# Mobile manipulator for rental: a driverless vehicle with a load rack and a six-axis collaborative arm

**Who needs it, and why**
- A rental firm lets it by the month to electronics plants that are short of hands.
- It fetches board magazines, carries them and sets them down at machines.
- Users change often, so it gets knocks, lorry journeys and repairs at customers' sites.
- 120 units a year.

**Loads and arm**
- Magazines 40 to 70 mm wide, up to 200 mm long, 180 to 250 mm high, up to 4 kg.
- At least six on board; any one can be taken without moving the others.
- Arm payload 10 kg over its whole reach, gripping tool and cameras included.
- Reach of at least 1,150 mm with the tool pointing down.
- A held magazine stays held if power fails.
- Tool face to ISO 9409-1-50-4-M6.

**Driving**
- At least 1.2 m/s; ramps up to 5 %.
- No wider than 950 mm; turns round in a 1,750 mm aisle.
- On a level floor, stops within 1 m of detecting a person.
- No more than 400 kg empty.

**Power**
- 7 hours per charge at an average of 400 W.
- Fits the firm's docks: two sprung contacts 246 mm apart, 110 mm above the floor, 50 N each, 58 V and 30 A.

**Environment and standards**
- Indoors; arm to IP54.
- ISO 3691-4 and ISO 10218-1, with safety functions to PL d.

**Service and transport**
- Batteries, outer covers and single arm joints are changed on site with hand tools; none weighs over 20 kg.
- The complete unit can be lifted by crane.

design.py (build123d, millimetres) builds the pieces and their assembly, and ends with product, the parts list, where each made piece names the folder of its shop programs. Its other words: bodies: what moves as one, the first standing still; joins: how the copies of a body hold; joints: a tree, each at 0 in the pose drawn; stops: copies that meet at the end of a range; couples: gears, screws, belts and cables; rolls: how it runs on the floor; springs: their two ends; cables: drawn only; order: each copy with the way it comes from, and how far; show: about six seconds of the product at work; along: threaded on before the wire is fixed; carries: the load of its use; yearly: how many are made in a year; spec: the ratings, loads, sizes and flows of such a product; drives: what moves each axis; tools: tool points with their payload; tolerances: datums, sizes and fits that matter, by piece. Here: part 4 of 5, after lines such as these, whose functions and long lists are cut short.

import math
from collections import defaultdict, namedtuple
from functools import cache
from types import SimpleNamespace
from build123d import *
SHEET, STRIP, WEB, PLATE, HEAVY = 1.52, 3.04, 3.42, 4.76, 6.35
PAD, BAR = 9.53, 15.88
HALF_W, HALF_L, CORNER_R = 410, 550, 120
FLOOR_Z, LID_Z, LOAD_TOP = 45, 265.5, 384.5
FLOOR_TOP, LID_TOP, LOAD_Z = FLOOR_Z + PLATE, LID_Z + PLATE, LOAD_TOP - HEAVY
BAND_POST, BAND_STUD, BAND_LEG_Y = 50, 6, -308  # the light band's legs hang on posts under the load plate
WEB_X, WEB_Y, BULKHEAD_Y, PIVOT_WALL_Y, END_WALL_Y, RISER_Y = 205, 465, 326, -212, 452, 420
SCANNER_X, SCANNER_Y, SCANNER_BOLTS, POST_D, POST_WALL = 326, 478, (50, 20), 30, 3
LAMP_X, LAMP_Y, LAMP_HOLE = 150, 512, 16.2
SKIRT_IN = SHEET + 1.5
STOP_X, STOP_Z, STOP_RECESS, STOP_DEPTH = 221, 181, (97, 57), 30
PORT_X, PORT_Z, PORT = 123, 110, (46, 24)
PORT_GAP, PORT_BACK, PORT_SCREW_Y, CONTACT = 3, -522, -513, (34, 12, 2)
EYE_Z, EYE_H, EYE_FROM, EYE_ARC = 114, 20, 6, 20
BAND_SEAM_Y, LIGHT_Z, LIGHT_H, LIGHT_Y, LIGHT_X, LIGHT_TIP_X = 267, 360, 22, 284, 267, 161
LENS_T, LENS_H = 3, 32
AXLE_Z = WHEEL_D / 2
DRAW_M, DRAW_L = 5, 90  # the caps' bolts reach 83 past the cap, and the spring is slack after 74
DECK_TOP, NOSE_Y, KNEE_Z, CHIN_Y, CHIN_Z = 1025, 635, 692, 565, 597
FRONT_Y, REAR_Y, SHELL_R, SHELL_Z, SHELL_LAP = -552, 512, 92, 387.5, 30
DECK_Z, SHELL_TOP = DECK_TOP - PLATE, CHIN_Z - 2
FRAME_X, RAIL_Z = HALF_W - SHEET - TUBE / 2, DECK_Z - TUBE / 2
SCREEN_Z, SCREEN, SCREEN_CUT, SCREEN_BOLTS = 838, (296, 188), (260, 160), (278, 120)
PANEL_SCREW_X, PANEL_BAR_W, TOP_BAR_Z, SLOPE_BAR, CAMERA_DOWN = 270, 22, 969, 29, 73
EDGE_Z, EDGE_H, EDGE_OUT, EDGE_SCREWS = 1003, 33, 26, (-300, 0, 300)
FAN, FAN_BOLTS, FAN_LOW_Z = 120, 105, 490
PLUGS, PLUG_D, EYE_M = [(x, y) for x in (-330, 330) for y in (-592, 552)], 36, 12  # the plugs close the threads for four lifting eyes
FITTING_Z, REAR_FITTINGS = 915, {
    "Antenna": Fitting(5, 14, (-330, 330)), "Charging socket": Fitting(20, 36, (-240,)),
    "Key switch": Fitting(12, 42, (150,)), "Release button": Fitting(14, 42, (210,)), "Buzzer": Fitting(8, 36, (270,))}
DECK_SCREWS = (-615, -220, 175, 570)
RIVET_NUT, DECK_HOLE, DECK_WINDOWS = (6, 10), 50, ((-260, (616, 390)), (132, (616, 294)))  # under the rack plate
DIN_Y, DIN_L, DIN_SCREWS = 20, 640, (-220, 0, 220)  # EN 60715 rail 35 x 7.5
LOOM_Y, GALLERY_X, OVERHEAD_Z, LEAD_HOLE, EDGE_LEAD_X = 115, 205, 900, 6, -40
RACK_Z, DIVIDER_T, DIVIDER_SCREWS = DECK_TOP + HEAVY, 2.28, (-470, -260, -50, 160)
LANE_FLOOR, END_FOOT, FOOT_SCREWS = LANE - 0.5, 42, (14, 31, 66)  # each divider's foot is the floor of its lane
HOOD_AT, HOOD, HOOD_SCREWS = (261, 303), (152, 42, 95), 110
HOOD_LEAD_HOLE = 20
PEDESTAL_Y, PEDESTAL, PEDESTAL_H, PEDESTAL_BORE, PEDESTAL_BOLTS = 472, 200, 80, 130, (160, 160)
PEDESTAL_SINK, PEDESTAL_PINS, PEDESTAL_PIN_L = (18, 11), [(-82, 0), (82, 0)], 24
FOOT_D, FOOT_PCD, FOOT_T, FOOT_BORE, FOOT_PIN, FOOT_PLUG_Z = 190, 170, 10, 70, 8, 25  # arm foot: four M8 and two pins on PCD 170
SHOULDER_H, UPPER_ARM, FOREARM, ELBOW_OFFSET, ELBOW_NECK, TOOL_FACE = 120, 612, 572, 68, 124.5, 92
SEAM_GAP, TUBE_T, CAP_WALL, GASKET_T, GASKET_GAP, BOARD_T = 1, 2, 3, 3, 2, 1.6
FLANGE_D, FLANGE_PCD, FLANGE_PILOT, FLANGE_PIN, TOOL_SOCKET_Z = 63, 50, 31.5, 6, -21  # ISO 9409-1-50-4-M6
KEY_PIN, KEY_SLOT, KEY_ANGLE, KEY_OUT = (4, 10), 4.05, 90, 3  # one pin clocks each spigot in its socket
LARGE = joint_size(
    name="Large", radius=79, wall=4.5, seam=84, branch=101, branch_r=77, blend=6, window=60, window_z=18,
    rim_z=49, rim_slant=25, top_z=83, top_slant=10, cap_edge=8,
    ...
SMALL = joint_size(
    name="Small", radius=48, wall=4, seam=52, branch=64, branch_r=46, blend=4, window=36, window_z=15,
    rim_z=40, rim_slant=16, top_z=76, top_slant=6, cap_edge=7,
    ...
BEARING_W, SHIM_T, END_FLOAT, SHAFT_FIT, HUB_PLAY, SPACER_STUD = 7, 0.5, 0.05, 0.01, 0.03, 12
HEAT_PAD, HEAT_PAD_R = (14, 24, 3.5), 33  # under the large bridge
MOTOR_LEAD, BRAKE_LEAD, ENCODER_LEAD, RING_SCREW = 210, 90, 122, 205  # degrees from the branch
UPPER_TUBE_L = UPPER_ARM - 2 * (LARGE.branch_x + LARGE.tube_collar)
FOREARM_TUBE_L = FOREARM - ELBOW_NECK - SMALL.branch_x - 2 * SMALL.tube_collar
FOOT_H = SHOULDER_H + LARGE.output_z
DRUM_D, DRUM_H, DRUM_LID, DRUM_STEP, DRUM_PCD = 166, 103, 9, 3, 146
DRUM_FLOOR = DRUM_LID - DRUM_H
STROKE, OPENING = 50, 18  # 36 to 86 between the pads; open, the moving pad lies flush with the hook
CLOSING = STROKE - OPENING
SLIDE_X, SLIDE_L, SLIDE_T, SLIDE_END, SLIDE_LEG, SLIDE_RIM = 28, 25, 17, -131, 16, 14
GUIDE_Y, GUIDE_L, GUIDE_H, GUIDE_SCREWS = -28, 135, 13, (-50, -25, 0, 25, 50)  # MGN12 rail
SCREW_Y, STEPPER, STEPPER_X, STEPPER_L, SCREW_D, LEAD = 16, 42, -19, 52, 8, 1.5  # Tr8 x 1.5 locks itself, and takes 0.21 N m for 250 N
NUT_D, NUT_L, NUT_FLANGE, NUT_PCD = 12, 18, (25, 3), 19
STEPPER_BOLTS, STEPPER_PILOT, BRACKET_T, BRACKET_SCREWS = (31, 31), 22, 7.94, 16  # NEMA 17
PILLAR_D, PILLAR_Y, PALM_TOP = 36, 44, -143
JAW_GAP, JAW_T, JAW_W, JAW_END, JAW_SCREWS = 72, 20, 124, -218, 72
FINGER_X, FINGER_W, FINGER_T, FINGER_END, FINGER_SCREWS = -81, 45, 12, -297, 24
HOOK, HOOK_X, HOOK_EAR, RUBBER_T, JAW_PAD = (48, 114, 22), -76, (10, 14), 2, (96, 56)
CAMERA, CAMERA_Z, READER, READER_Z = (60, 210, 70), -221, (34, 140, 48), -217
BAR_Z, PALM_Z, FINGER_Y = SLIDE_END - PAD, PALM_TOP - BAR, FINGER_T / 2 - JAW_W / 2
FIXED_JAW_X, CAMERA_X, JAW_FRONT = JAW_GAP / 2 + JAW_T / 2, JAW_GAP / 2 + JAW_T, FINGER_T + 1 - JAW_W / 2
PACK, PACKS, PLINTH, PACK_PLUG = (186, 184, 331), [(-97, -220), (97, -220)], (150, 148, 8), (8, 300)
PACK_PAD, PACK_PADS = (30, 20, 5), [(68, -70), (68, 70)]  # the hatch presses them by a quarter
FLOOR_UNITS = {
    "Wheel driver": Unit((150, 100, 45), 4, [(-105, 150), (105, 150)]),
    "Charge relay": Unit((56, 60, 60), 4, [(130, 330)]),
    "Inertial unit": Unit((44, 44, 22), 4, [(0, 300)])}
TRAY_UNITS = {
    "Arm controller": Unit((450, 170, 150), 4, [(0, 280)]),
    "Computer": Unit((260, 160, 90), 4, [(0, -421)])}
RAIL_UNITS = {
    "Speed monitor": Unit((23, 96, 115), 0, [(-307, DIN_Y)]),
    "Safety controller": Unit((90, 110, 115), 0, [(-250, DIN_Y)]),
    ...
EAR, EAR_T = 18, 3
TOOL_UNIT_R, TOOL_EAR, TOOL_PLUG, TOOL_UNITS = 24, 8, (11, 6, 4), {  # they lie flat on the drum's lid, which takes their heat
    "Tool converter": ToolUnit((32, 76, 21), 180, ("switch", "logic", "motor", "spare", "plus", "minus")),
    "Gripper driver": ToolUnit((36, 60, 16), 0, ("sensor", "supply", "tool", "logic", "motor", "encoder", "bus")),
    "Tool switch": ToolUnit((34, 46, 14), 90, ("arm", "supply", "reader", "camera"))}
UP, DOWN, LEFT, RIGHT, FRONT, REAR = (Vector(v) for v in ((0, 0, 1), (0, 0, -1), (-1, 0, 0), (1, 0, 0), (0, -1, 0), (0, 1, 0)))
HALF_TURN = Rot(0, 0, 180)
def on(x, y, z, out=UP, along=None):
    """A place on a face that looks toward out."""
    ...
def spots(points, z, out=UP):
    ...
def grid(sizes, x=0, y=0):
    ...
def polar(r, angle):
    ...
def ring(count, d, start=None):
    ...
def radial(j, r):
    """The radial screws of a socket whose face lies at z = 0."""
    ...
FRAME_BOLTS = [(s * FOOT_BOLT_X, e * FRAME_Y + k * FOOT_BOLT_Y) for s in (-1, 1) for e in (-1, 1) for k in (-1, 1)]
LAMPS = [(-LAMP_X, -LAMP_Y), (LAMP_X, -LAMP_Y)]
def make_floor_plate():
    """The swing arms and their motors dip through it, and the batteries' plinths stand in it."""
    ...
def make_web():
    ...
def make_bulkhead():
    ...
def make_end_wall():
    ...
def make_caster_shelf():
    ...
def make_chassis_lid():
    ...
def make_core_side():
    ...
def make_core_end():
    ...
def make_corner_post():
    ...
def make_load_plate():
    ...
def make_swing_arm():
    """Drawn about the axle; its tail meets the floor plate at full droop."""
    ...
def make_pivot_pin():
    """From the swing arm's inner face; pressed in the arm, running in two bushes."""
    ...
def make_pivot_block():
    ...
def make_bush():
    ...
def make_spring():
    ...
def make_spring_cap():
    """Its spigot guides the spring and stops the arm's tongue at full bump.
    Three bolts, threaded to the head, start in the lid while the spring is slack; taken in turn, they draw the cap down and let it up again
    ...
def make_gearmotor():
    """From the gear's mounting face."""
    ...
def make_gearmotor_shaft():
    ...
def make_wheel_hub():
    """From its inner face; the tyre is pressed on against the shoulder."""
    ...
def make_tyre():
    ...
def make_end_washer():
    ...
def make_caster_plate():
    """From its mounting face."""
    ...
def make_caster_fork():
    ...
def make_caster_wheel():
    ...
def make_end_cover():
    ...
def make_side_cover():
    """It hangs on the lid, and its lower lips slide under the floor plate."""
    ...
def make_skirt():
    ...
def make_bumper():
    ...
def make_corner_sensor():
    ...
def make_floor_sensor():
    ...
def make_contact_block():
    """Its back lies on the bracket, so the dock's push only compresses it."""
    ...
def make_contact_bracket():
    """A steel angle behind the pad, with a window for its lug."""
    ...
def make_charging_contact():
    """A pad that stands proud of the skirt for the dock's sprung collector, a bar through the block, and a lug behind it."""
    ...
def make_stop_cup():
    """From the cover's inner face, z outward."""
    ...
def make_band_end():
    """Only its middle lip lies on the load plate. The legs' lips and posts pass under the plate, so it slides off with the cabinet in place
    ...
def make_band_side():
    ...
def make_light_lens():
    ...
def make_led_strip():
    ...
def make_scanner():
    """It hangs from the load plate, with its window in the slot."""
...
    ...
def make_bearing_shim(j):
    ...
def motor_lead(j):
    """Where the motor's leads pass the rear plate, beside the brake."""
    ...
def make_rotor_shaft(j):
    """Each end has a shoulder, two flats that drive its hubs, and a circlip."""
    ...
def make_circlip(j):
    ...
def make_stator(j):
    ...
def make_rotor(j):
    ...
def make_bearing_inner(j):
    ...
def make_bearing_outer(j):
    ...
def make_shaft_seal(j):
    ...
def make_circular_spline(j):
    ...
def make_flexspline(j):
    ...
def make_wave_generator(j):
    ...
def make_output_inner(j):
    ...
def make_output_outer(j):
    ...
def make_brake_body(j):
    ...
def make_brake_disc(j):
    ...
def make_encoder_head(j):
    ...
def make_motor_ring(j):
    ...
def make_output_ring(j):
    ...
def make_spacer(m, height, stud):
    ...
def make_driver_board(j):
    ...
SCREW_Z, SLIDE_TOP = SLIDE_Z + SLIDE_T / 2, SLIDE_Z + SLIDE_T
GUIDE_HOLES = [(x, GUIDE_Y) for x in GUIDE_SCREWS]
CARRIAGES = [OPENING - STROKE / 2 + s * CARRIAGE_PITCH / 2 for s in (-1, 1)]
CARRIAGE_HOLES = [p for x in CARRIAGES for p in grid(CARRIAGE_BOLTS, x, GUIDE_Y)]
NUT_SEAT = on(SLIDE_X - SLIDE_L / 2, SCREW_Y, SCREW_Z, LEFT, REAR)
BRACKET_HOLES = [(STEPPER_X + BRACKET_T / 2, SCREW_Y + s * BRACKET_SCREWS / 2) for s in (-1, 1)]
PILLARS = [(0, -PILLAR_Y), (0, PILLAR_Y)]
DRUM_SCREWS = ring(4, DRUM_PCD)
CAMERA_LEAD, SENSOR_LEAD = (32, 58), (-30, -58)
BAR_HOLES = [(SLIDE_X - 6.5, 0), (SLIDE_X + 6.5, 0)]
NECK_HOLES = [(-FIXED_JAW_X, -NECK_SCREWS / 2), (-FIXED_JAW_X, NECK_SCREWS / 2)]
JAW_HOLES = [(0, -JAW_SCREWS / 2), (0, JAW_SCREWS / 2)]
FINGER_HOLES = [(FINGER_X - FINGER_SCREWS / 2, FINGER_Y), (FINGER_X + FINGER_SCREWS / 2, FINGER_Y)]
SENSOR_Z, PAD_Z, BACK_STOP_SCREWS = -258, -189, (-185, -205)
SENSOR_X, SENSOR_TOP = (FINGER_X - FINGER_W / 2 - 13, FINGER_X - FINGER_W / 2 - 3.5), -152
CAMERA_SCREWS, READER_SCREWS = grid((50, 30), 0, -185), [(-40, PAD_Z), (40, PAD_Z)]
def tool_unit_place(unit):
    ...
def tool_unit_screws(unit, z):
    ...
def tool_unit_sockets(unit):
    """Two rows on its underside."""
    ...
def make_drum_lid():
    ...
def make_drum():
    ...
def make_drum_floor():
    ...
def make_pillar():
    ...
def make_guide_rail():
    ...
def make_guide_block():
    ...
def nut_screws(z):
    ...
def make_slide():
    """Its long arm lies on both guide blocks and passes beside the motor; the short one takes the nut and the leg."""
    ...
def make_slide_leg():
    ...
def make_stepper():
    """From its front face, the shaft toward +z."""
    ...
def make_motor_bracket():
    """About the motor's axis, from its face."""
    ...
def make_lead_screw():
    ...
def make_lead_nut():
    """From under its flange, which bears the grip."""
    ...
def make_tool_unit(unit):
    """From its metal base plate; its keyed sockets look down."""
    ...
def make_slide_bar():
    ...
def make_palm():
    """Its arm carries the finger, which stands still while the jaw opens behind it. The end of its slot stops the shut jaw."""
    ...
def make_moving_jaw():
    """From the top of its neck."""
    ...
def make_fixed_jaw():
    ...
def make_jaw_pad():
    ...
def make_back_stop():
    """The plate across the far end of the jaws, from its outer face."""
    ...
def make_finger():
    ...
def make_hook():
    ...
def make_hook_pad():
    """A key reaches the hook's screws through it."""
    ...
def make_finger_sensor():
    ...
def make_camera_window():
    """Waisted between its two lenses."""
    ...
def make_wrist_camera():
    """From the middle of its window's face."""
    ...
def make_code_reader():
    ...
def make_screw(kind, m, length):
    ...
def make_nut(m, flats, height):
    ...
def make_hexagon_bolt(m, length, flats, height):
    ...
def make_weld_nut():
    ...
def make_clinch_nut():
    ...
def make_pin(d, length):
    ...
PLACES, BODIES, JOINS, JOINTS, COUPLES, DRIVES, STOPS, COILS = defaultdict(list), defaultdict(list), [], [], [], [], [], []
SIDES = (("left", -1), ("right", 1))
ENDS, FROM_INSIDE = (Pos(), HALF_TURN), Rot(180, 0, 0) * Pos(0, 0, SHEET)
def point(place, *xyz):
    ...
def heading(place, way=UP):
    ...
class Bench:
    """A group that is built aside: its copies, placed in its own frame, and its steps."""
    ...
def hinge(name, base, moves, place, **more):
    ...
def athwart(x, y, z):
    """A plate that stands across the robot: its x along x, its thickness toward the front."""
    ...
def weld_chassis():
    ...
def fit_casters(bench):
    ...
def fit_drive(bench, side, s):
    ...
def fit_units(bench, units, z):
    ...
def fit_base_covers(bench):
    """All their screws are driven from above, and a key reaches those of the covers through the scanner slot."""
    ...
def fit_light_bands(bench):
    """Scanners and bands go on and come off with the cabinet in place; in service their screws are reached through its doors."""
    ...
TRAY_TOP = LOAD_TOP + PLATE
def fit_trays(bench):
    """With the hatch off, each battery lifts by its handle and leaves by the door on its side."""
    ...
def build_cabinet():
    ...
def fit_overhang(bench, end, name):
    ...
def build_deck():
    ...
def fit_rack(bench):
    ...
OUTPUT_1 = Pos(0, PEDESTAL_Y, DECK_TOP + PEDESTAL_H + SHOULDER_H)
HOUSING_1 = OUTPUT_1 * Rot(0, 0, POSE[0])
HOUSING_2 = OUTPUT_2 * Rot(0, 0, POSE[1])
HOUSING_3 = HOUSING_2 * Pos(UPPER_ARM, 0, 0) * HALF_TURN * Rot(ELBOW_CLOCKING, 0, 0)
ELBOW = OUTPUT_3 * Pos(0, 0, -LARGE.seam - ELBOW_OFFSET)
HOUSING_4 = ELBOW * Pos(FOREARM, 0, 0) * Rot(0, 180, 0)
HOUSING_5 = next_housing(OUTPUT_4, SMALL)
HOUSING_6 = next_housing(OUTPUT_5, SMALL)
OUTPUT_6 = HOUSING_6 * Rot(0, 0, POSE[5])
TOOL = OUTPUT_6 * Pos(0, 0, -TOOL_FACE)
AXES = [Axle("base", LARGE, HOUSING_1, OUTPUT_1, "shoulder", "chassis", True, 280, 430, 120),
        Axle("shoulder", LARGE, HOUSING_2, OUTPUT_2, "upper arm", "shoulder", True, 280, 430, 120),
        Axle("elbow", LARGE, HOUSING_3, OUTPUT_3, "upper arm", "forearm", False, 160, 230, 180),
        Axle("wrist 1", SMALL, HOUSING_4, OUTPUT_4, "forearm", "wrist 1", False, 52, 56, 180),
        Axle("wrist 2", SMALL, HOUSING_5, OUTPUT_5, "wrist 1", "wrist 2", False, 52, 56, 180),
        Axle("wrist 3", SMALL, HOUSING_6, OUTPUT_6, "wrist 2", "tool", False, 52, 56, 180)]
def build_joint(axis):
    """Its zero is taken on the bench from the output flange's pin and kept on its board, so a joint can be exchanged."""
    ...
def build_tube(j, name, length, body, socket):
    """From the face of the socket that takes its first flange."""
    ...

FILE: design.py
def close_seam(bench, j, socket, body):
    past_wrist = [Vector(heading(TOOL, DOWN)) * 300] if body == "tool" else []
    bench.screws("Flat", j.radial_m, j.radial_l, [socket * spot for spot in radial(j, j.branch_r - 0.35)], body, then=past_wrist)
    if body != "chassis":
        bench.put(f"{j.name} seam band", socket, body=body, in_place="opened")  # stretched over the screws

def build_gripper(bench):
    """The lid goes on the tool flange; drum, floor with the slide, jaw and palm follow from below."""
    def way(v):
        return Vector(heading(TOOL, v))

    lid = Bench("drum lid with electrics", "tool", TOOL)
    lid.put("Drum lid")
    for name, unit in TOOL_UNITS.items():
        lid.put(name, tool_unit_place(unit), DOWN, 40)
        lid.screws("Cap", 3, 8, tool_unit_screws(unit, -EAR_T))
    bench.put("Flange grommet", TOOL * on(0, 0, 6, DOWN), way(DOWN), 30, "tool", [("Tool flange-1", "press")])
    bench.put("Tool pin", TOOL * Pos(FLANGE_PCD / 2, 0, -6), way(DOWN), 30, "tool", [("Tool flange-1", "press")])
    bench.mount(lid, way(DOWN), 60)
    bench.screws("Cap", 6, 16, [TOOL * p for p in spots(ring(4, FLANGE_PCD), -7, DOWN)], "tool")

    floor, slide = Bench("drum floor with slide", "tool", TOOL), Bench("slide with actuator", "jaw", TOOL)
    disc = floor.put("Drum floor")
    for x, y in (CAMERA_LEAD, SENSOR_LEAD):
        floor.put("Drum grommet", Pos(x, y, DRUM_FLOOR), UP, 20, joined=[(disc, "press")])
    for x, y in PILLARS:
        floor.put("Pillar", Pos(x, y, PALM_TOP), DOWN, 30)
    floor.screws("Flat", 6, 20, spots(PILLARS, DRUM_FLOOR))
    guide = floor.unit([("Guide rail", Pos(0, GUIDE_Y, DRUM_FLOOR)), *(("Guide block", Pos(x, GUIDE_Y, DRUM_FLOOR), "jaw") for x in CARRIAGES)], UP, 40)
    floor.screws("Cap", 3, 10, spots([GUIDE_HOLES[0], GUIDE_HOLES[-1]], DRUM_FLOOR + 3.5))
    floor.screws("Cap", 3, 10, spots(GUIDE_HOLES[1:-1], DRUM_FLOOR + 3.5), aside={guide[1]: heading(TOOL, LEFT * OPENING), guide[2]: heading(TOOL, RIGHT * CLOSING)})
    shaft = on(STEPPER_X, SCREW_Y, SCREW_Z, RIGHT, REAR)
    slide.put("Slide")
    leg = slide.put("Slide leg", Pos(), DOWN, 30)
    slide.screws("Cap", 5, 30, spots(BAR_HOLES, SLIDE_TOP))
    nut = slide.put("Lead nut", NUT_SEAT, LEFT, 90)
    slide.screws("Cap", 3, 10, nut_screws(NUT_FLANGE[1]))
    motor = Bench("stepper on its bracket", "tool", TOOL)
    actuator = motor.unit([("Stepper", shaft), ("Lead screw", shaft, "gripper screw")])
    motor.put("Motor bracket", shaft, RIGHT, 120)
    motor.screws("Flat", 3, 12, [shaft * p for p in spots(grid(STEPPER_BOLTS), BRACKET_T)])
    slide.mount(motor, LEFT, 120)  # its screw is turned into the nut
    floor.mount(slide, UP, 80)
    floor.screws("Cap", 3, 20, spots(CARRIAGE_HOLES, SLIDE_TOP), "jaw")
    floor.screws("Cap", 4, 16, spots(BRACKET_HOLES, -DRUM_H, DOWN))
    floor.put("Drum", Pos(0, 0, DRUM_FLOOR - DRUM_STEP), UP, 60)
    bench.mount(floor, way(DOWN), 60)
    bench.screws("Cap", 5, 100, [TOOL * p for p in spots(DRUM_SCREWS, -DRUM_H, DOWN)], "tool", then=[way(DOWN) * 50, FRONT * 800])

    mover = Bench("moving jaw with bar", "jaw", TOOL)
    mover.put("Slide bar", Pos(0, 0, BAR_Z))
    jaw = mover.put("Moving jaw", Pos(-FIXED_JAW_X, 0, BAR_Z), DOWN, 30)
    mover.screws("Flat", 5, 20, spots(NECK_HOLES, SLIDE_END))
    mover.put("Jaw pad", on(-JAW_GAP / 2, 0, PAD_Z, RIGHT, REAR), RIGHT, 20, joined=[(jaw, "glue")])
    bench.mount(mover, way(DOWN), 40)
    bench.screws("Flat", 5, 20, [TOOL * p for p in spots(BAR_HOLES, BAR_Z, DOWN)], "jaw")

    hand = Bench("palm with cameras and finger", "tool", TOOL)
    anvil = hand.put("Fixed jaw", Pos(FIXED_JAW_X, 0))
    camera, reader = Pos(CAMERA_X + CAMERA[0] / 2, 0, CAMERA_Z), Pos(CAMERA_X + CAMERA[0] + READER[0] / 2, 0, READER_Z)
    hand.unit([("Wrist camera", camera), ("Camera window", camera)], RIGHT, 40)
    hand.screws("Flat", 5, 30, [on(JAW_GAP / 2, y, z, LEFT) for y, z in CAMERA_SCREWS])
    hand.unit([("Code reader", reader), ("Reader window", reader)], RIGHT, 40)
    hand.screws("Button", 4, 40, [on(CAMERA_X + CAMERA[0] + READER[0], y, z, RIGHT) for y, z in READER_SCREWS])
    palm = hand.put("Palm", Pos(0, 0, PALM_Z), UP, 40)
    hand.screws("Flat", 5, 25, spots([(x + FIXED_JAW_X, y) for x, y in JAW_HOLES], PALM_TOP))
    hand.put("Jaw pad", on(JAW_GAP / 2, 0, PAD_Z, LEFT, REAR), DOWN, 70, joined=[(anvil, "glue")])
    hand.put("Back stop", athwart(0, JAW_W / 2 + HEAVY, 0), REAR, 20)
    hand.screws("Flat", 5, 16, [on(FIXED_JAW_X, JAW_W / 2 + HEAVY, z, REAR) for z in BACK_STOP_SCREWS])
    hand.put("Finger", Pos(FINGER_X, FINGER_Y), DOWN, 30)
    hand.screws("Flat", 4, 25, spots(FINGER_HOLES, PALM_TOP))
    hand.put("Finger sensor", Pos(), REAR, 120)
    hand.screws("Button", 4, 20, [on(x, y - FINGER_T / 2, SENSOR_Z, FRONT) for x, y in FINGER_HOLES])
    hook = hand.put("Hook", Pos(0, 0, FINGER_END - HOOK[2]), DOWN, 30)
    hand.screws("Flat", 5, 30, spots(FINGER_HOLES, FINGER_END - HOOK[2], DOWN))
    hand.put("Hook pad", Pos(0, 0, FINGER_END - HOOK[2] - RUBBER_T), DOWN, 30, joined=[(hook, "glue")])
    bench.mount(hand, [way(RIGHT) * 10, way(DOWN) * 120])
    bench.screws("Flat", 6, 25, [TOOL * p for p in spots(PILLARS, PALM_Z, DOWN)], "tool")

    JOINTS.append({"name": "gripper", "type": "slide", "on": "tool", "moves": "jaw", "at": point(TOOL, 0, GUIDE_Y, DRUM_FLOOR), "axis": heading(TOOL, LEFT), "range": [-CLOSING, OPENING]})
    hinge("gripper screw", "tool", "gripper screw", TOOL * shaft)
    COUPLES.append({"follows": "gripper screw", "drive": "gripper", "ratio": 360 / LEAD, "between": [actuator[1], nut], "unit": True})
    STOPS.extend([{"joint": "gripper", "at": -CLOSING, "between": [jaw, palm]}, {"joint": "gripper", "at": OPENING, "between": [leg, "Drum floor-1"]}])
    DRIVES.append({"joint": "gripper", "by": actuator, "rated": 200, "peak": 250, "speed": 35, "brake": False})


def fit_arm(bench):
    top = Pos(0, PEDESTAL_Y, DECK_TOP + PEDESTAL_H)
    for x, y in ring(2, FOOT_PCD):
        bench.put("Foot pin", top * Pos(x, y, -11), UP, 30, joined=[("Pedestal-1", "press")])
    foot = bench.put("Foot", top, UP, 60)
    bench.screws("Cap", 8, 25, [top * p for p in spots(ring(4, FOOT_PCD), FOOT_T)])
    bench.fasten("Foot plug", [top * on(LARGE.branch_r, 0, FOOT_PLUG_Z, RIGHT)], 20)
    upper, fore = HOUSING_2 * branch_socket(LARGE), ELBOW * NECK_SOCKET
    chain = [  # what comes next, the socket that joins it, and whether that socket is its own
        (build_joint(AXES[0]), LARGE, top * Pos(0, 0, FOOT_H), "chassis", False),
        (build_joint(AXES[1]), LARGE, HOUSING_1 * branch_socket(LARGE), "shoulder", False),
        (build_tube(LARGE, "Upper tube", UPPER_TUBE_L, "upper arm", upper), LARGE, upper, "upper arm", False),
        (build_joint(AXES[2]), LARGE, HOUSING_3 * branch_socket(LARGE), "upper arm", True),
        (("Elbow", ELBOW), LARGE, ELBOW * ELBOW_SOCKET, "forearm", True),
        (build_tube(SMALL, "Forearm tube", FOREARM_TUBE_L, "forearm", fore), SMALL, fore, "forearm", False),
        (build_joint(AXES[3]), SMALL, HOUSING_4 * branch_socket(SMALL), "forearm", True),
        (build_joint(AXES[4]), SMALL, HOUSING_5 * branch_socket(SMALL), "wrist 1", True),
        (build_joint(AXES[5]), SMALL, HOUSING_6 * branch_socket(SMALL), "wrist 2", True),
        (("Tool flange", OUTPUT_6 * Pos(0, 0, SMALL.output_z)), SMALL, OUTPUT_6 * Pos(0, 0, SMALL.output_z), "tool", True)]
    for link, j, socket, body, own in chain:
        way = Vector(heading(socket, DOWN if own else UP))
        if isinstance(link, Bench):
            bench.mount(link, way, 40)
        else:
            bench.put(*link, way, 40, body)
        close_seam(bench, j, socket, body)
    bench.fasten("Tool socket", [OUTPUT_6 * Pos(0, 0, SMALL.output_z) * on(-SMALL.branch_r, 0, TOOL_SOCKET_Z, LEFT)], 20, "tool")
    build_gripper(bench)


LINE = Bench("robot")
LINE.steps += weld_chassis().steps
WHEELS = [fit_drive(LINE, *side) for side in SIDES] + fit_casters(LINE)
fit_units(LINE, FLOOR_UNITS, FLOOR_TOP)
for lamp, (lamp_x, lamp_y) in zip(("Yellow lamp", "Green lamp"), LAMPS):
    LINE.put(lamp, Pos(lamp_x, lamp_y, LID_TOP), [UP * 40, FRONT * 100])
    LINE.put("Lamp nut", Pos(lamp_x, lamp_y, LID_Z - 4), [DOWN * 40, FRONT * 100])
fit_base_covers(LINE)
fit_trays(LINE)
LINE.mount(build_cabinet(), UP, 300)
for half in (-1, 1):
    LINE.screws("Cap", 10, 25, spots([p for p in FRAME_BOLTS if p[1] * half > 0], LOAD_TOP + PAD), then=[FRONT * half * 200, UP * 700])
fit_light_bands(LINE)
fit_overhang(LINE, Pos(), "Front overhang")
fit_overhang(LINE, HALF_TURN, "Rear overhang")
LINE.put("Depth camera", on_slope(CAMERA_DOWN), Vector(heading(on_slope(0))), 80)
LINE.screws("Button", 3, 6, [on_slope(CAMERA_DOWN) * Pos(x, 0) * FROM_INSIDE for x in (-47, 47)], then=[REAR * 300, UP * 500])
LINE.mount(build_deck(), UP, 100)
LINE.screws("Flat", 4, 12, spots([(s * FRAME_X, y) for _, s in SIDES for y in DECK_SCREWS], DECK_TOP))
LINE.fasten("Deck plug", spots(PLUGS, DECK_TOP), 30)
for pin_x, pin_y in PEDESTAL_PINS:
    LINE.put("Pedestal pin", Pos(pin_x, PEDESTAL_Y + pin_y, DECK_Z - 10), UP, 30, joined=[("Arm plate-1", "press")])
LINE.put("Pedestal", Pos(0, PEDESTAL_Y, DECK_TOP), UP, 100)
LINE.screws("Cap", 10, 90, spots(grid(PEDESTAL_BOLTS, 0, PEDESTAL_Y), DECK_TOP + PEDESTAL_H - PEDESTAL_SINK[1]))
fit_rack(LINE)
fit_arm(LINE)


# ================================================================ cables
CABLES, BEND, DATA_D, MAIN_D, POWER_D = [], 3.4, 3.5, 8, 7
RED_WIRE, BLACK_WIRE, POWER, SIGNAL, DATA = "red rubber", "black rubber", "#e07820 rubber", "grey rubber", "#3060b0 rubber"


def cable(d, finish, *way):
    """A cable through corners that are rounded to BEND diameters. A name in the way is the body that carries the points after it."""
    body, stops, through = "chassis", [], []
    for item in way:
        body, stops = (item, stops) if isinstance(item, str) else (body, [*stops, (body, Vector(item))])
    runs = [(b - a).normalized() for (_, a), (_, b) in zip(stops, stops[1:])]
    for (body, here), before, after in zip(stops, runs[:1] + runs, runs + runs[-1:]):
        reach = BEND * d * math.tan(math.radians(before.get_angle(after)) / 2)
        ends = [(here - before * reach, before), (here + after * reach, after)] if reach > 1 else [(here, (before + after).normalized())]
        through += [[body, point(Pos(spot), 0, 0, 0), heading(Pos(), run)] for spot, run in ends]
    CABLES.append({"d": d, "finish": finish, "through": through})


def loop(d, finish, *stops):
    """A cable that hangs free between its points, each (body, point, direction)."""
    CABLES.append({"d": d, "finish": finish, "through": [[body, point(Pos(spot), 0, 0, 0), heading(Pos(), run)] for body, spot, run in stops]})


def inlay(place, *points):
    return [Vector(point(place, *p)) for p in points]


def socket(name, x=0, y=0, copy=0):
    """A plug's place on top of an electric unit."""
    unit = (FLOOR_UNITS | TRAY_UNITS | RAIL_UNITS)[name]
    return Vector(*unit.places[copy], FLOOR_TOP if name in FLOOR_UNITS else TRAY_TOP) + Vector(x, y, unit.size[2])


def level(spot, z):
    return Vector(spot.X, spot.Y, z)


def bridge(d, finish, start, end, rise=0):
    z = max(start.Z, end.Z) + BEND * d + 4 + rise
    cable(d, finish, start, level(start, z), level(end, z), end)


def overhead(d, finish, start, end):
    """Under the deck, where it leaves the batteries' way free."""
    bridge(d, finish, start, end, OVERHEAD_Z - max(start.Z, end.Z) - BEND * d)


def through_tray(x, half, end, z):
    """Up through the tray's front (-1) or rear (1) window to the height z, and down into a plug."""
    return [(x, DIN_Y + half * LOOM_Y, z), level(end, z), end]


def wire_power():
    bridge(MAIN_D, RED_WIRE, socket("Fuse block", -36, -14), socket("Isolator", -9, 14))
    for finish, x in ((RED_WIRE, -12), (BLACK_WIRE, 12)):
        bridge(MAIN_D, finish, socket("Isolator", 0.75 * x, -14), socket("Contactor", x, -14), 24 + x)
        bridge(MAIN_D, finish, socket("Contactor", x, 14), socket("Contactor", x, -14, 1), 48 + x)
        bridge(MAIN_D, finish, socket("Contactor", x, 14, 1), socket("Fuse block", 20 + x, 14), 12 + x / 2)
        for y in (-8, 8):
            bridge(3, finish, socket("Contactor", x, y, 1), socket("Precharge relay", -x / 2, y), 23 + x / 4)
    for k, (x, y) in enumerate(PACKS):
        for d, finish, u, end in ((POWER_D, RED_WIRE, -18, socket("Fuse block", -42, 14 - 28 * k)), (POWER_D, BLACK_WIRE, 0, socket("Isolator", 14, 7 - 14 * k)), (4, DATA, 18, socket("IO module", 25, 18 - 36 * k))):
            pole = Vector(x + u, y + PACK[1] / 2 + PACK_PLUG[0], FLOOR_TOP + PACK_PLUG[1])
            cable(d, finish, pole, (pole.X, DIN_Y - LOOM_Y, pole.Z), *through_tray(pole.X, -1, end, 600 + u / 2 + 30 * k))
    back, relay = -PORT_BACK - CONTACT[2], socket("Charge relay", 12)
    cable(POWER_D, RED_WIRE, (PORT_X, back, PORT_Z), (PORT_X, relay.Y + 60, PORT_Z), (PORT_X, relay.Y + 60, 165), level(relay, 165), relay)
    relay = socket("Charge relay", -12)
    cable(POWER_D, RED_WIRE, relay, level(relay, 230), (170, DIN_Y + LOOM_Y, 230), *through_tray(170, 1, socket("Fuse block", 38), 565))
    cable(POWER_D, BLACK_WIRE, (-PORT_X, back, PORT_Z), (-PORT_X, RISER_Y - 20, PORT_Z), (-PORT_X, RISER_Y - 20, 245), (186, DIN_Y + LOOM_Y, 245), *through_tray(186, 1, socket("Isolator", 9), 580))
    bridge(POWER_D, POWER, socket("Fuse block", 26), socket("Arm controller", 120), 40)
    bridge(6, POWER, socket("Isolator", -9), socket("Fuse block", -24), 60)
    bridge(6, POWER, socket("Fuse block", -24, -14), socket("Converter", -20), 95)
    bridge(6, POWER, socket("Converter"), socket("Terminal block", -26))
    for k, (side, s) in enumerate(SIDES):
        feed = socket("Wheel driver", 40 * s, 0, k)
        cable(POWER_D, POWER, feed, level(feed, 180), (feed.X - 20 * s, DIN_Y + LOOM_Y, 300), *through_tray(feed.X - 20 * s, 1, socket("Fuse block", 6 * s), 545 - 12 * s))
        for d, finish, x in ((POWER_D, POWER, 96), (5, SIGNAL, 76)):
            loop(d, finish, (f"{side} swing arm", (s * x, 0, AXLE_Z + 56), UP), ("chassis", (s * x, 80, 225), REAR), ("chassis", socket("Wheel driver", s * (x - 105), 0, k), DOWN))
        slack = [(86 * s, y, z) for y, z in ((0, 255), (65, 255), (65, 185), (DIN_Y + LOOM_Y, 185))]
        cable(5, SIGNAL, f"{side} swing arm", (86 * s, 0, AXLE_Z + 56), "chassis", *slack, *through_tray(86 * s, 1, socket("Speed monitor", 0, 16 - 12 * k), 592 + 7 * k))
        stop = socket("Wheel driver", 15 * s, 0, k)
        cable(4, SIGNAL, stop, level(stop, 160), (70 * s, DIN_Y + LOOM_Y, 300), *through_tray(70 * s, 1, socket("Safety controller", 38, 6 + 6 * k), 570 + 5 * k))
        logic = socket("Wheel driver", -30 * s, 0, k)
        cable(3.5, POWER, logic, level(logic, 160), (50 * s, DIN_Y + LOOM_Y, 300), *through_tray(50 * s, 1, socket("Terminal block", 8 * s, 18), 490))
        bridge(4, DATA, socket("Wheel driver", -45 * s, 0, k), socket("Inertial unit", 10 * s))
    for d, finish, x, end, z in ((4, DATA, 3, socket("Computer", 80), OVERHEAD_Z + 15), (3, POWER, -3, socket("Terminal block", 0, 18), 480)):
        plug = socket("Inertial unit", x)
        cable(d, finish, plug, level(plug, 310), (x, DIN_Y + LOOM_Y, 310), *through_tray(x, 1, end, z))
    coil = socket("Charge relay")
    cable(3, SIGNAL, coil, level(coil, 270), (20, DIN_Y + LOOM_Y, 270), *through_tray(20, 1, socket("IO module", 25, 0), 540))


def wire_controls():
    for k, (name, x) in enumerate((("Safety controller", 30), ("Network switch", 0), ("IO module", 0), ("Arm controller", -60))):
        bridge(5, POWER, socket("Terminal block", 7 * k - 19), socket(name, x), 40 - 10 * k)
    overhead(5, POWER, socket("Terminal block", 9), socket("Computer", 60))
    for k, (name, copy) in enumerate((("Contactor", 0), ("Contactor", 1), ("Precharge relay", 0))):
        bridge(4, SIGNAL, socket("Safety controller", 22 - 7 * k), socket(name, 0, 0, copy), 42 + 6 * k)
    bridge(4, SIGNAL, socket("Safety controller", 0), socket("Arm controller", -140))
    bridge(4, SIGNAL, socket("Safety controller", -26), socket("Speed monitor", 0, -12))
    for k, plug in enumerate((("Arm controller", -100), ("Safety controller", -15), ("IO module", 0, -18))):
        bridge(5, DATA, socket("Network switch", 18, 18 - 12 * k), socket(*plug), 6 * k)
    overhead(5, DATA, socket("Network switch", 18, -18), socket("Computer", 30))


def wire_base_end(end, half):
    """The leads of one end's sensors and lights: into the bay or the core, along its sides clear of the batteries, and up to the rail."""
    port_y, eye = PORT_BACK, Vector(HALF_W - CORNER_R, CORNER_R - HALF_L, EYE_Z) + Vector(*polar(CORNER_R - 10, EYE_FROM - 93))
    low = [("Safety controller", [(STOP_X, SHEET + STOP_DEPTH + 42 - HALF_L, STOP_Z), (STOP_X, -RISER_Y, STOP_Z), (180, -RISER_Y, STOP_Z)]),
           ("Safety controller", [(EDGE_LEAD_X, SKIRT_IN - HALF_L, 59), (EDGE_LEAD_X, -510, 59), (EDGE_LEAD_X, -470, 110), (EDGE_LEAD_X, -RISER_Y, 110)])]
    for s in (-1, 1):
        low.append(("IO module", [(s * eye.X, eye.Y, EYE_Z), (s * 162, eye.Y, EYE_Z), (s * 162, -RISER_Y, EYE_Z)]))
        if half < 0:
            low.append(("IO module", [(s * PORT_X, port_y, 100), (s * PORT_X, -RISER_Y, 100)]))
            low.append(("IO module", [(s * LAMP_X, -LAMP_Y, LID_TOP - 30), (s * LAMP_X, -LAMP_Y, 205), (s * 140, -RISER_Y, 205)]))
    ways, gap = [], -LOOM_Y - half * DIN_Y
    for name, way in low:
        x, lane = way[-1][0], sum(other[-1][0] * way[-1][0] > 0 for _, other in ways)
        side, z = math.copysign(GALLERY_X + 6 + 5 * lane, x), 295 + 6 * lane
        ways.append((name, [*way, (x, -RISER_Y, z), (side, -RISER_Y, z), (side, gap, z)]))
    ways.append(("Safety controller", [(35 - SCANNER_X, -SCANNER_Y, 345), (-GALLERY_X - 23, -SCANNER_Y, 345), (-GALLERY_X - 23, gap, 345)]))
    ways.append(("Network switch", [(35 - SCANNER_X, -SCANNER_Y, 358), (-GALLERY_X - 16, -SCANNER_Y, 358), (-GALLERY_X - 16, gap, 358)]))
    ways += [("IO module", [(s * GALLERY_X, SHEET + LENS_T + 2 - HALF_L, LIGHT_Z - 2), (s * GALLERY_X, gap, LIGHT_Z - 2)]) for s in (-1, 1)]
    for k, (name, way) in enumerate(ways):
        way, count = inlay(end, *way), [other for other, _ in ways[:k]].count(name)
        cable(3.5, DATA if name == "Network switch" else SIGNAL, *way, *through_tray(way[-1].X, half, socket(name, 6 * count - 18, half * 9), 530 + 4.5 * k))


def wire_cabinet():
    def hang(d, finish, start, way, end, z):
        turn_at = start + way * (BEND * d + 12)
        cable(d, finish, start, *([turn_at] if way.Z > -0.9 else []), level(turn_at, z), level(end, z), end)

    for k, (x, y) in enumerate(BUTTONS):
        start, end = Vector(x, y, DECK_TOP - 42), socket("Safety controller", 6 * k - 18, -18)
        cable(3.5, SIGNAL, start, level(start, 960 - 5 * k), level(end, 960 - 5 * k), end)
    leads = [("Antenna", 0, 0, 3, BLACK_WIRE, socket("Network switch", -8, 8)), ("Antenna", 1, 0, 3, BLACK_WIRE, socket("Network switch", -8, 16)),
             ("Charging socket", 0, -4, POWER_D, RED_WIRE, socket("Fuse block", 38, 14)), ("Charging socket", 0, 4, POWER_D, BLACK_WIRE, socket("Isolator", 0, 18)),
             ("Key switch", 0, 0, 3.5, SIGNAL, socket("Converter", 20, 14)), ("Release button", 0, 0, 3.5, SIGNAL, socket("Safety controller", 12, 18)),
             ("Buzzer", 0, 0, 3, SIGNAL, socket("IO module", 0, 18))]
    for k, (name, copy, x, d, finish, end) in enumerate(leads):
        fitting = REAR_FITTINGS[name]
        hang(d, finish, Vector(point(HALF_TURN * on_face(FITTING_Z), fitting.places[copy] + x, 0, -fitting.depth)), FRONT, end, 725 + 8 * k)
    for end, half in zip(ENDS, (-1, 1)):
        start, inner = inlay(end * on_face(EDGE_Z), (EDGE_LEAD_X, 0, 0), (EDGE_LEAD_X, 0, -15))
        plug = socket("Safety controller", -30, 18 * half)
        cable(3.5, SIGNAL, start, inner, level(inner, 938), level(plug, 938), plug)
    hang(6, DATA, Vector(point(on_face(SCREEN_Z), -90, -50, -38)), REAR, socket("Computer", -40), 680)
    (start, inner), plug = inlay(on_slope(CAMERA_DOWN), (0, 0, -28), (0, 0, -70)), socket("Network switch", -8, -16)
    cable(5, DATA, start, inner, level(inner, 930), level(plug, 930), plug)
    hang(5, DATA, Vector(*HOOD_AT, RACK_Z), DOWN, socket("Network switch", -8, -6), 715)
    hang(3, SIGNAL, Vector(point(HALF_TURN * on_face(SCREEN_Z), 54, -42, -SHEET - 25)), FRONT, socket("Terminal block", 24, 18), 690)
    fan, plug = Vector(54, REAR_Y - SHEET - 25, FAN_LOW_Z + 42), socket("Terminal block", 30, 18)
    cable(3, SIGNAL, fan, fan + FRONT * 90, level(fan + FRONT * 90, 610), level(plug, 610), plug)


def plug_z(j):
    return j.board_z + BOARD_T + 3.5


def under_board(j):
    """The places of the motor's, the brake's and the encoders' plugs."""
    return polar(j.motor_plug, MOTOR_LEAD), polar(j.brake_d / 2 + 7, BRAKE_LEAD), polar(j.brake_d / 2 + 7, ENCODER_LEAD)


Strand = namedtuple("Strand", "finish side pin turn lane depth tool_plug")
STRANDS = (Strand(RED_WIRE, -1, -2.5, 210, -4, 11, ("Tool converter", "plus")), Strand(BLACK_WIRE, -1, 2.5, 330, 0, 11, ("Tool converter", "minus")),
           Strand(DATA, 1, 0, 90, 4, 2, ("Tool switch", "arm")))


def down_the_axis(axis, strand):
    """From the board's middle plug through the cable guard. The twist is spread along the guard."""
    j, turned = axis.size, (axis.housing.inverse() * axis.output).orientation.Z
    x, y = polar(0.3 * (j.core + DATA_D), strand.turn)
    inner = inlay(axis.housing, (strand.pin, strand.side * (j.centre_plug + strand.depth), plug_z(j)), (x, y, plug_z(j)), (x, y, j.head_z))
    halfway = inlay(axis.housing * Rot(0, 0, turned / 2), (x, y, (j.head_z + j.spline_z) / 2))
    return [axis.case_body, *inner, *halfway, axis.output_body, *inlay(axis.output, (x, y, j.spline_z - j.web))]


def out_of_the_branch(axis, strand):
    """From the board's side plug, down past the motor and through the window."""
    j, (x, y) = axis.size, axis.size.side_plug
    drop, y = (j.case_d / 2 + j.radius - j.wall) / 2, strand.side * y + strand.pin
    return [axis.case_body, *inlay(axis.housing, (x - strand.depth, y, plug_z(j)), (drop, y, plug_z(j)), (drop, strand.lane, 0), (j.branch, strand.lane, 0))]


def reverse(way):
    body, stops = None, []
    for item in way:
        body, stops = (item, stops) if isinstance(item, str) else (body, [body, item, *stops])
    return stops


def into_tool_unit(name, plug, z):
    """From the height z in the drum up into a socket."""
    unit = TOOL_UNITS[name]
    end, = inlay(tool_unit_place(unit), (*tool_unit_sockets(unit)[plug], TOOL_PLUG[2] - unit.size[2]))
    return [level(end, z), end]


def wire_arm():
    base, shoulder, elbow, wrist_1, wrist_2, wrist_3 = AXES
    for s in STRANDS:
        large, small = (j.core if s.side < 0 else DATA_D for j in (LARGE, SMALL))
        plug, foot = socket("Arm controller", 3 * s.lane), inlay(OUTPUT_1, (*polar(2.2, s.turn), -SHOULDER_H))[0]
        cable(large, s.finish, plug, level(plug, 700), level(foot, 900), foot, *reverse(down_the_axis(base, s)))
        cable(large, s.finish, *out_of_the_branch(base, s)[:-1], *reverse(down_the_axis(shoulder, s)))
        cable(large, s.finish, *out_of_the_branch(shoulder, s), *reverse(out_of_the_branch(elbow, s)))
        cable(small, s.finish, *down_the_axis(elbow, s), *inlay(ELBOW, (0, s.lane, 0)), *reverse(out_of_the_branch(wrist_1, s)))
        for before, after in ((wrist_1, wrist_2), (wrist_2, wrist_3)):
            cable(small, s.finish, *down_the_axis(before, s), *reverse(out_of_the_branch(after, s)[:-1]))
        cable(small, s.finish, *down_the_axis(wrist_3, s), *inlay(TOOL, (*polar(2, s.turn), -44), *into_tool_unit(*s.tool_plug, -44)))
    for axis in AXES:
        j, (motor, brake, encoder) = axis.size, under_board(axis.size)
        start = [(*motor_lead(j), j.stator_z + j.stator_w), (*motor_lead(j), j.brake_z + 2), (*motor, j.board_z - 6), (*motor, j.board_z)]
        cable(j.motor_cable, BLACK_WIRE, axis.case_body, *inlay(axis.housing, *start))
        cable(2, RED_WIRE, axis.case_body, *inlay(axis.housing, (*polar(j.brake_d / 2, BRAKE_LEAD), j.head_z - 4), (*brake, j.head_z - 4), (*brake, j.board_z)))
        start = [(*polar(j.brake_d / 2, ENCODER_LEAD - 18), j.head_z + 2), (*encoder, j.head_z + 2), (*encoder, j.board_z)]
        cable(2.5, SIGNAL, axis.case_body, *inlay(axis.housing, *start))
    service, z = socket("Arm controller", 40), DECK_TOP + PEDESTAL_H + FOOT_PLUG_Z
    cable(3, DATA, (LARGE.branch_r - 7, PEDESTAL_Y, z), (14, PEDESTAL_Y, z), (14, PEDESTAL_Y, 900), level(service, 700), service)


def wire_tool():
    def lead(d, finish, way, name, plug):
        cable(d, finish, "tool", *inlay(TOOL, *way, *into_tool_unit(name, plug, Vector(way[-1]).Z)))

    for d, finish, start, z, end in ((3, POWER, ("Tool converter", "motor"), -47, ("Gripper driver", "supply")), (2.5, POWER, ("Tool converter", "logic"), -41, ("Gripper driver", "logic")),
                                     (2.5, POWER, ("Tool converter", "switch"), -45, ("Tool switch", "supply")), (2, DATA, ("Tool switch", "arm"), -32, ("Gripper driver", "bus"))):
        lead(d, finish, into_tool_unit(*start, z)[::-1], *end)
    z = TOOL_FACE + SMALL.output_z + TOOL_SOCKET_Z
    lead(2, SIGNAL, [(7 - SMALL.branch_r, 0, z), (-5, 0, z), (-5, 0, -31)], "Gripper driver", "tool")
    for finish, x, plug in ((BLACK_WIRE, STEPPER_X - 36, "motor"), (SIGNAL, STEPPER_X - 46, "encoder")):
        lead(3, finish, [(x, SCREW_Y - 8, SCREW_Z + STEPPER / 2), (x, SCREW_Y - 8, -37)], "Gripper driver", plug)
    x, y = CAMERA_LEAD
    for d, end_x, lane, top, plug in ((3.5, CAMERA_X + 14, y + 2, CAMERA_Z + CAMERA[2], "camera"), (3, CAMERA_X + CAMERA[0] + 12, y - 2, READER_Z + READER[2], "reader")):
        lead(d, DATA, [(end_x, lane, top), (end_x, lane, -137), (x, lane, -137), (x, lane, -40)], "Tool switch", plug)
    sensor = (sum(SENSOR_X) / 2, FINGER_Y + 12)
    lead(3, SIGNAL, [(*sensor, SENSOR_TOP), (*sensor, -138), (*SENSOR_LEAD, -138), (*SENSOR_LEAD, -45)], "Gripper driver", "sensor")


wire_power()
wire_controls()
wire_base_end(Pos(), -1)
wire_base_end(HALF_TURN, 1)
wire_cabinet()
wire_arm()
wire_tool()


def copies(name, piece):
    return [place * piece for place in PLACES[name]]


if __name__ == "__main__":
    assembly = Compound(children=[
        *copies("Floor plate", make_floor_plate()),  # Floor plate
        *copies("Web", make_web()),  # Web
        *copies("End wall", make_end_wall()),  # End wall
        *copies("Bulkhead", make_bulkhead()),  # Bulkhead
        *copies("Caster shelf", make_caster_shelf()),  # Caster shelf
        *copies("Chassis lid", make_chassis_lid()),  # Chassis lid
        *copies("Core side", make_core_side()),  # Core side
        *copies("Core end", make_core_end()),  # Core end
        *copies("Corner post", make_corner_post()),  # Corner post
        *copies("Load plate", make_load_plate()),  # Load plate
        *copies("Weld nut", make_weld_nut()),  # Weld nut
        *copies("Swing arm", make_swing_arm()),  # Swing arm
        *copies("Pivot pin", make_pivot_pin()),  # Pivot pin
        *copies("Pivot block", make_pivot_block()),  # Pivot block
        *copies("Bush", make_bush()),  # Bush
        *copies("Spring", make_spring()),  # Spring
        *copies("Spring cap", make_spring_cap()),  # Spring cap
        *copies("Draw bolt", make_hexagon_bolt(DRAW_M, DRAW_L, 8, 3.5)),  # Draw bolt
        *copies("Gearmotor", make_gearmotor()),  # Gearmotor
        *copies("Gearmotor shaft", make_gearmotor_shaft()),  # Gearmotor shaft
        *copies("Wheel hub", make_wheel_hub()),  # Wheel hub
        *copies("Tyre", make_tyre()),  # Tyre
        *copies("End washer", make_end_washer()),  # End washer
        *copies("Caster plate", make_caster_plate()),  # Caster plate
        *copies("Caster fork", make_caster_fork()),  # Caster fork
        *copies("Caster wheel", make_caster_wheel()),  # Caster wheel
        *copies("Battery", make_battery()),  # Battery

        *copies("Battery pad", make_pad(PACK_PAD)),  # Battery pad
        *copies("Wheel driver", make_unit(FLOOR_UNITS["Wheel driver"])),  # Wheel driver
        *copies("Charge relay", make_unit(FLOOR_UNITS["Charge relay"])),  # Charge relay
        *copies("Inertial unit", make_unit(FLOOR_UNITS["Inertial unit"])),  # Inertial unit
        *copies("Arm controller", make_unit(TRAY_UNITS["Arm controller"])),  # Arm controller
        *copies("Computer", make_unit(TRAY_UNITS["Computer"])),  # Computer
        *copies("Safety controller", make_rail_unit(RAIL_UNITS["Safety controller"])),  # Safety controller
        *copies("Speed monitor", make_rail_unit(RAIL_UNITS["Speed monitor"])),  # Speed monitor
        *copies("Network switch", make_rail_unit(RAIL_UNITS["Network switch"])),  # Network switch
        *copies("IO module", make_rail_unit(RAIL_UNITS["IO module"])),  # IO module
        *copies("Converter", make_rail_unit(RAIL_UNITS["Converter"])),  # Converter
        *copies("Terminal block", make_rail_unit(RAIL_UNITS["Terminal block"])),  # Terminal block
        *copies("Precharge relay", make_rail_unit(RAIL_UNITS["Precharge relay"])),  # Precharge relay
        *copies("Contactor", make_rail_unit(RAIL_UNITS["Contactor"])),  # Contactor
        *copies("Fuse block", make_rail_unit(RAIL_UNITS["Fuse block"])),  # Fuse block
        *copies("Isolator", make_rail_unit(RAIL_UNITS["Isolator"])),  # Isolator
        *copies("Computer plate", make_tray("Computer plate")),  # Computer plate
        *copies("Battery hatch", make_tray("Battery hatch")),  # Battery hatch
        *copies("Rail plate", make_tray("Rail plate")),  # Rail plate
        *copies("Controller plate", make_tray("Controller plate")),  # Controller plate
        *copies("Edge trim", make_edge_trim()),  # Edge trim
        *copies("Lead grommet", make_grommet(LEAD_HOLE, 4, SHEET)),  # Lead grommet
        *copies("Deck grommet", make_grommet(DECK_HOLE, 42, PLATE)),  # Deck grommet
        *copies("Sensor grommet", make_grommet(HOOD_LEAD_HOLE, 16, 10)),  # Sensor grommet
        *copies("Flange grommet", make_grommet(16, 13, 7)),  # Flange grommet
        *copies("Drum grommet", make_grommet(10, 8, DRUM_LID)),  # Drum grommet
        *copies("Rivet nut", make_rivet_nut()),  # Rivet nut
        *copies("DIN rail", make_din_rail()),  # DIN rail
        *copies("Scanner", make_scanner()),  # Scanner
        *copies("Floor sensor", make_floor_sensor()),  # Floor sensor
        *copies("Contact block", make_contact_block()),  # Contact block
        *copies("Contact bracket", make_contact_bracket()),  # Contact bracket
        *copies("Charging contact", make_charging_contact()),  # Charging contact
        *copies("Corner sensor", make_corner_sensor()),  # Corner sensor
        *copies("Yellow lamp", make_lamp()),  # Yellow lamp
        *copies("Green lamp", make_lamp()),  # Green lamp
        *copies("Lamp nut", make_panel_nut(16)),  # Lamp nut
        *copies("End cover", make_end_cover()),  # End cover
        *copies("Side cover", make_side_cover()),  # Side cover
        *copies("Skirt", make_skirt()),  # Skirt
        *copies("Clinch nut", make_clinch_nut()),  # Clinch nut
        *copies("Bumper", make_bumper()),  # Bumper
        *copies("Stop cup", make_stop_cup()),  # Stop cup
        *copies("Stop button", make_stop_button()),  # Stop button
        *copies("Green button", make_button()),  # Green button
        *copies("Deck plug", make_deck_plug()),  # Deck plug
        *copies("Antenna", make_fitting("Antenna")),  # Antenna
        *copies("Charging socket", make_fitting("Charging socket")),  # Charging socket
        *copies("Key switch", make_fitting("Key switch")),  # Key switch
        *copies("Release button", make_fitting("Release button")),  # Release button
        *copies("Buzzer", make_fitting("Buzzer")),  # Buzzer
        *copies("Panel nut", make_panel_nut(22)),  # Panel nut
        *copies("Band end", make_band_end()),  # Band end
        *copies("Band post", make_spacer(4, BAND_POST, BAND_STUD)),  # Band post
        *copies("Band side", make_band_side()),  # Band side
        *copies("Light lens", make_light_lens()),  # Light lens
        *copies("LED strip", make_led_strip()),  # LED strip
        *copies("Long rail", make_long_rail()),  # Long rail
        *copies("Frame post", make_frame_post()),  # Frame post
        *copies("Frame foot", make_frame_foot()),  # Frame foot
        *copies("Cross rail", make_cross_rail()),  # Cross rail
        *copies("Arm plate", make_arm_plate()),  # Arm plate
        *copies("Lifting lug", make_lifting_lug()),  # Lifting lug
        *copies("Hinge lug", make_hinge_lug()),  # Hinge lug
        *copies("Keeper", make_keeper()),  # Keeper
        *copies("Panel bar", make_panel_bar()),  # Panel bar
        *copies("Left panel", make_left_panel()),  # Left panel
        *copies("Right panel", make_right_panel()),  # Right panel
        *copies("Front panel", make_lower_panel()),  # Front panel
        *copies("Rear panel", make_lower_panel(fan=True)),  # Rear panel
        *copies("Front overhang", make_front_overhang()),  # Front overhang
        *copies("Rear overhang", make_rear_overhang()),  # Rear overhang
        *copies("Door", make_door()),  # Door
        *copies("Latch", make_latch_body()),  # Latch
        *copies("Latch cam", make_latch_cam()),  # Latch cam
        *copies("Clinch stud", make_pin(4, 10)),  # Clinch stud
        *copies("Nut M4", make_nut(4, 7, 3.2)),  # Nut M4
        *copies("Hinge pin", make_hinge_pin()),  # Hinge pin
        *copies("Fan", make_fan()),  # Fan
        *copies("Safety edge", make_safety_edge()),  # Safety edge
        *copies("Touchscreen", make_touchscreen()),  # Touchscreen
        *copies("Screen glass", make_glass(256, 154)),  # Screen glass
        *copies("Depth camera", make_depth_camera()),  # Depth camera
        *copies("Deck", make_deck()),  # Deck
        *copies("Rack plate", make_rack_plate()),  # Rack plate
        *copies("Divider", make_divider()),  # Divider
        *copies("End divider", make_divider(END_FOOT, END_HOLES)),  # End divider
        *copies("Rack bar", make_rack_bar()),  # Rack bar
        *copies("Rack fence", make_rack_fence()),  # Rack fence
        *copies("Sensor hood", make_sensor_hood()),  # Sensor hood
        *copies("Rack sensor", make_rack_sensor()),  # Rack sensor
        *copies("Pedestal", make_pedestal()),  # Pedestal
        *copies("Pedestal pin", make_pin(FOOT_PIN, PEDESTAL_PIN_L)),  # Pedestal pin
        *copies("Foot", make_foot()),  # Foot
        *copies("Foot pin", make_pin(FOOT_PIN, 20)),  # Foot pin
        *copies("Foot plug", make_foot_plug()),  # Foot plug
        *copies("Key pin", make_pin(*KEY_PIN)),  # Key pin
        *copies("Heat pad", make_pad(HEAT_PAD)),  # Heat pad
        *copies("Large housing", make_housing(LARGE)),  # Large housing
        *copies("Large cap", make_cap(LARGE)),  # Large cap
        *copies("Large gasket", make_gasket(LARGE)),  # Large gasket
        *copies("Large tube flange", make_tube_flange(LARGE)),  # Large tube flange
        *copies("Large output flange", make_output_flange(LARGE)),  # Large output flange
        *copies("Large motor case", make_motor_case(LARGE)),  # Large motor case
        *copies("Large rear plate", make_rear_plate(LARGE)),  # Large rear plate
        *copies("Large rotor shaft", make_rotor_shaft(LARGE)),  # Large rotor shaft
        *copies("Large cable guard", make_cable_guard(LARGE)),  # Large cable guard
        *copies("Large guard shield", make_guard_shield(LARGE)),  # Large guard shield
        *copies("Large guard bearing outer", make_guard_bearing_outer(LARGE)),  # Large guard bearing outer
        *copies("Large guard bearing inner", make_guard_bearing_inner(LARGE)),  # Large guard bearing inner
        *copies("Large guard liner", make_guard_liner(LARGE)),  # Large guard liner
        *copies("Large driver board", make_driver_board(LARGE)),  # Large driver board
        *copies("Large seam band", make_seam_band(LARGE)),  # Large seam band
        *copies("Large O-ring", make_o_ring(LARGE)),  # Large O-ring
        *copies("Large shaft seal", make_shaft_seal(LARGE)),  # Large shaft seal
        *copies("Large bearing outer", make_bearing_outer(LARGE)),  # Large bearing outer
        *copies("Large bearing inner", make_bearing_inner(LARGE)),  # Large bearing inner
        *copies("Large bearing shim", make_bearing_shim(LARGE)),  # Large bearing shim
        *copies("Large circlip", make_circlip(LARGE)),  # Large circlip
        *copies("Large felt ring", make_felt_ring(LARGE)),  # Large felt ring
        *copies("Large lid plug", make_lid_plug(LARGE)),  # Large lid plug
        *copies("Large stator", make_stator(LARGE)),  # Large stator
        *copies("Large rotor", make_rotor(LARGE)),  # Large rotor
        *copies("Large flexspline", make_flexspline(LARGE)),  # Large flexspline
        *copies("Large wave generator", make_wave_generator(LARGE)),  # Large wave generator
        *copies("Large circular spline", make_circular_spline(LARGE)),  # Large circular spline
        *copies("Large output bearing outer", make_output_outer(LARGE)),  # Large output bearing outer
        *copies("Large output bearing inner", make_output_inner(LARGE)),  # Large output bearing inner
        *copies("Large brake", make_brake_body(LARGE)),  # Large brake
        *copies("Large brake disc", make_brake_disc(LARGE)),  # Large brake disc
        *copies("Large encoder head", make_encoder_head(LARGE)),  # Large encoder head
        *copies("Large motor encoder ring", make_motor_ring(LARGE)),  # Large motor encoder ring
        *copies("Large output encoder ring", make_output_ring(LARGE)),  # Large output encoder ring
        *copies("Large spacer", make_spacer(LARGE.m, LARGE.spacer, SPACER_STUD)),  # Large spacer
        *copies("Large top spacer", make_spacer(LARGE.m, LARGE.top_spacer, 7)),  # Large top spacer
        *copies("Small housing", make_housing(SMALL)),  # Small housing
        *copies("Small cap", make_cap(SMALL)),  # Small cap
        *copies("Small gasket", make_gasket(SMALL)),  # Small gasket
        *copies("Small tube flange", make_tube_flange(SMALL)),  # Small tube flange
        *copies("Small output flange", make_output_flange(SMALL)),  # Small output flange
        *copies("Small motor case", make_motor_case(SMALL)),  # Small motor case
        *copies("Small rear plate", make_rear_plate(SMALL)),  # Small rear plate
        *copies("Small rotor shaft", make_rotor_shaft(SMALL)),  # Small rotor shaft
        *copies("Small cable guard", make_cable_guard(SMALL)),  # Small cable guard
        *copies("Small guard shield", make_guard_shield(SMALL)),  # Small guard shield
        *copies("Small guard bearing outer", make_guard_bearing_outer(SMALL)),  # Small guard bearing outer
        *copies("Small guard bearing inner", make_guard_bearing_inner(SMALL)),  # Small guard bearing inner
        *copies("Small guard liner", make_guard_liner(SMALL)),  # Small guard liner
        *copies("Small driver board", make_driver_board(SMALL)),  # Small driver board
        *copies("Small seam band", make_seam_band(SMALL)),  # Small seam band
        *copies("Small O-ring", make_o_ring(SMALL)),  # Small O-ring
        *copies("Small shaft seal", make_shaft_seal(SMALL)),  # Small shaft seal
        *copies("Small bearing outer", make_bearing_outer(SMALL)),  # Small bearing outer
        *copies("Small bearing inner", make_bearing_inner(SMALL)),  # Small bearing inner
        *copies("Small bearing shim", make_bearing_shim(SMALL)),  # Small bearing shim
        *copies("Small circlip", make_circlip(SMALL)),  # Small circlip
        *copies("Small felt ring", make_felt_ring(SMALL)),  # Small felt ring
        *copies("Small lid plug", make_lid_plug(SMALL)),  # Small lid plug
        *copies("Small stator", make_stator(SMALL)),  # Small stator
        *copies("Small rotor", make_rotor(SMALL)),  # Small rotor
        *copies("Small flexspline", make_flexspline(SMALL)),  # Small flexspline
        *copies("Small wave generator", make_wave_generator(SMALL)),  # Small wave generator
        *copies("Small circular spline", make_circular_spline(SMALL)),  # Small circular spline
        *copies("Small output bearing outer", make_output_outer(SMALL)),  # Small output bearing outer
        *copies("Small output bearing inner", make_output_inner(SMALL)),  # Small output bearing inner
        *copies("Small brake", make_brake_body(SMALL)),  # Small brake
        *copies("Small brake disc", make_brake_disc(SMALL)),  # Small brake disc
        *copies("Small encoder head", make_encoder_head(SMALL)),  # Small encoder head
        *copies("Small motor encoder ring", make_motor_ring(SMALL)),  # Small motor encoder ring
        *copies("Small output encoder ring", make_output_ring(SMALL)),  # Small output encoder ring
        *copies("Small spacer", make_spacer(SMALL.m, SMALL.spacer, SPACER_STUD)),  # Small spacer
        *copies("Small top spacer", make_spacer(SMALL.m, SMALL.top_spacer, 7)),  # Small top spacer
        *copies("Upper tube", make_arm_tube(LARGE, UPPER_TUBE_L)),  # Upper tube
        *copies("Forearm tube", make_arm_tube(SMALL, FOREARM_TUBE_L)),  # Forearm tube
        *copies("Elbow", make_elbow()),  # Elbow
        *copies("Tool flange", make_tool_flange()),  # Tool flange
        *copies("Tool socket", make_tool_socket()),  # Tool socket
        *copies("Tool pin", make_pin(FLANGE_PIN, 12)),  # Tool pin
        *copies("Drum lid", make_drum_lid()),  # Drum lid
        *copies("Drum", make_drum()),  # Drum
        *copies("Drum floor", make_drum_floor()),  # Drum floor
        *copies("Pillar", make_pillar()),  # Pillar
        *copies("Guide rail", make_guide_rail()),  # Guide rail
        *copies("Guide block", make_guide_block()),  # Guide block
        *copies("Slide", make_slide()),  # Slide
        *copies("Slide leg", make_slide_leg()),  # Slide leg
        *copies("Stepper", make_stepper()),  # Stepper
        *copies("Lead screw", make_lead_screw()),  # Lead screw
        *copies("Lead nut", make_lead_nut()),  # Lead nut
        *copies("Tool converter", make_tool_unit(TOOL_UNITS["Tool converter"])),  # Tool converter
        *copies("Gripper driver", make_tool_unit(TOOL_UNITS["Gripper driver"])),  # Gripper driver
        *copies("Tool switch", make_tool_unit(TOOL_UNITS["Tool switch"])),  # Tool switch
        *copies("Motor bracket", make_motor_bracket()),  # Motor bracket
        *copies("Jaw pad", make_jaw_pad()),  # Jaw pad
        *copies("Back stop", make_back_stop()),  # Back stop
        *copies("Slide bar", make_slide_bar()),  # Slide bar
        *copies("Palm", make_palm()),  # Palm
        *copies("Finger", make_finger()),  # Finger
        *copies("Hook", make_hook()),  # Hook
        *copies("Moving jaw", make_moving_jaw()),  # Moving jaw
        *copies("Fixed jaw", make_fixed_jaw()),  # Fixed jaw
        *copies("Hook pad", make_hook_pad()),  # Hook pad
        *copies("Finger sensor", make_finger_sensor()),  # Finger sensor
        *copies("Wrist camera", make_wrist_camera()),  # Wrist camera
        *copies("Camera window", make_camera_window()),  # Camera window
        *copies("Code reader", make_code_reader()),  # Code reader
        *copies("Reader window", make_glass(28, 132)),  # Reader window
        *copies("Button screw M3x6", make_screw("Button screw", 3, 6)),  # Button screw M3x6
        *copies("Button screw M3x8", make_screw("Button screw", 3, 8)),  # Button screw M3x8
        *copies("Button screw M4x6", make_screw("Button screw", 4, 6)),  # Button screw M4x6
        *copies("Button screw M4x8", make_screw("Button screw", 4, 8)),  # Button screw M4x8
        *copies("Button screw M4x10", make_screw("Button screw", 4, 10)),  # Button screw M4x10
        *copies("Button screw M4x20", make_screw("Button screw", 4, 20)),  # Button screw M4x20
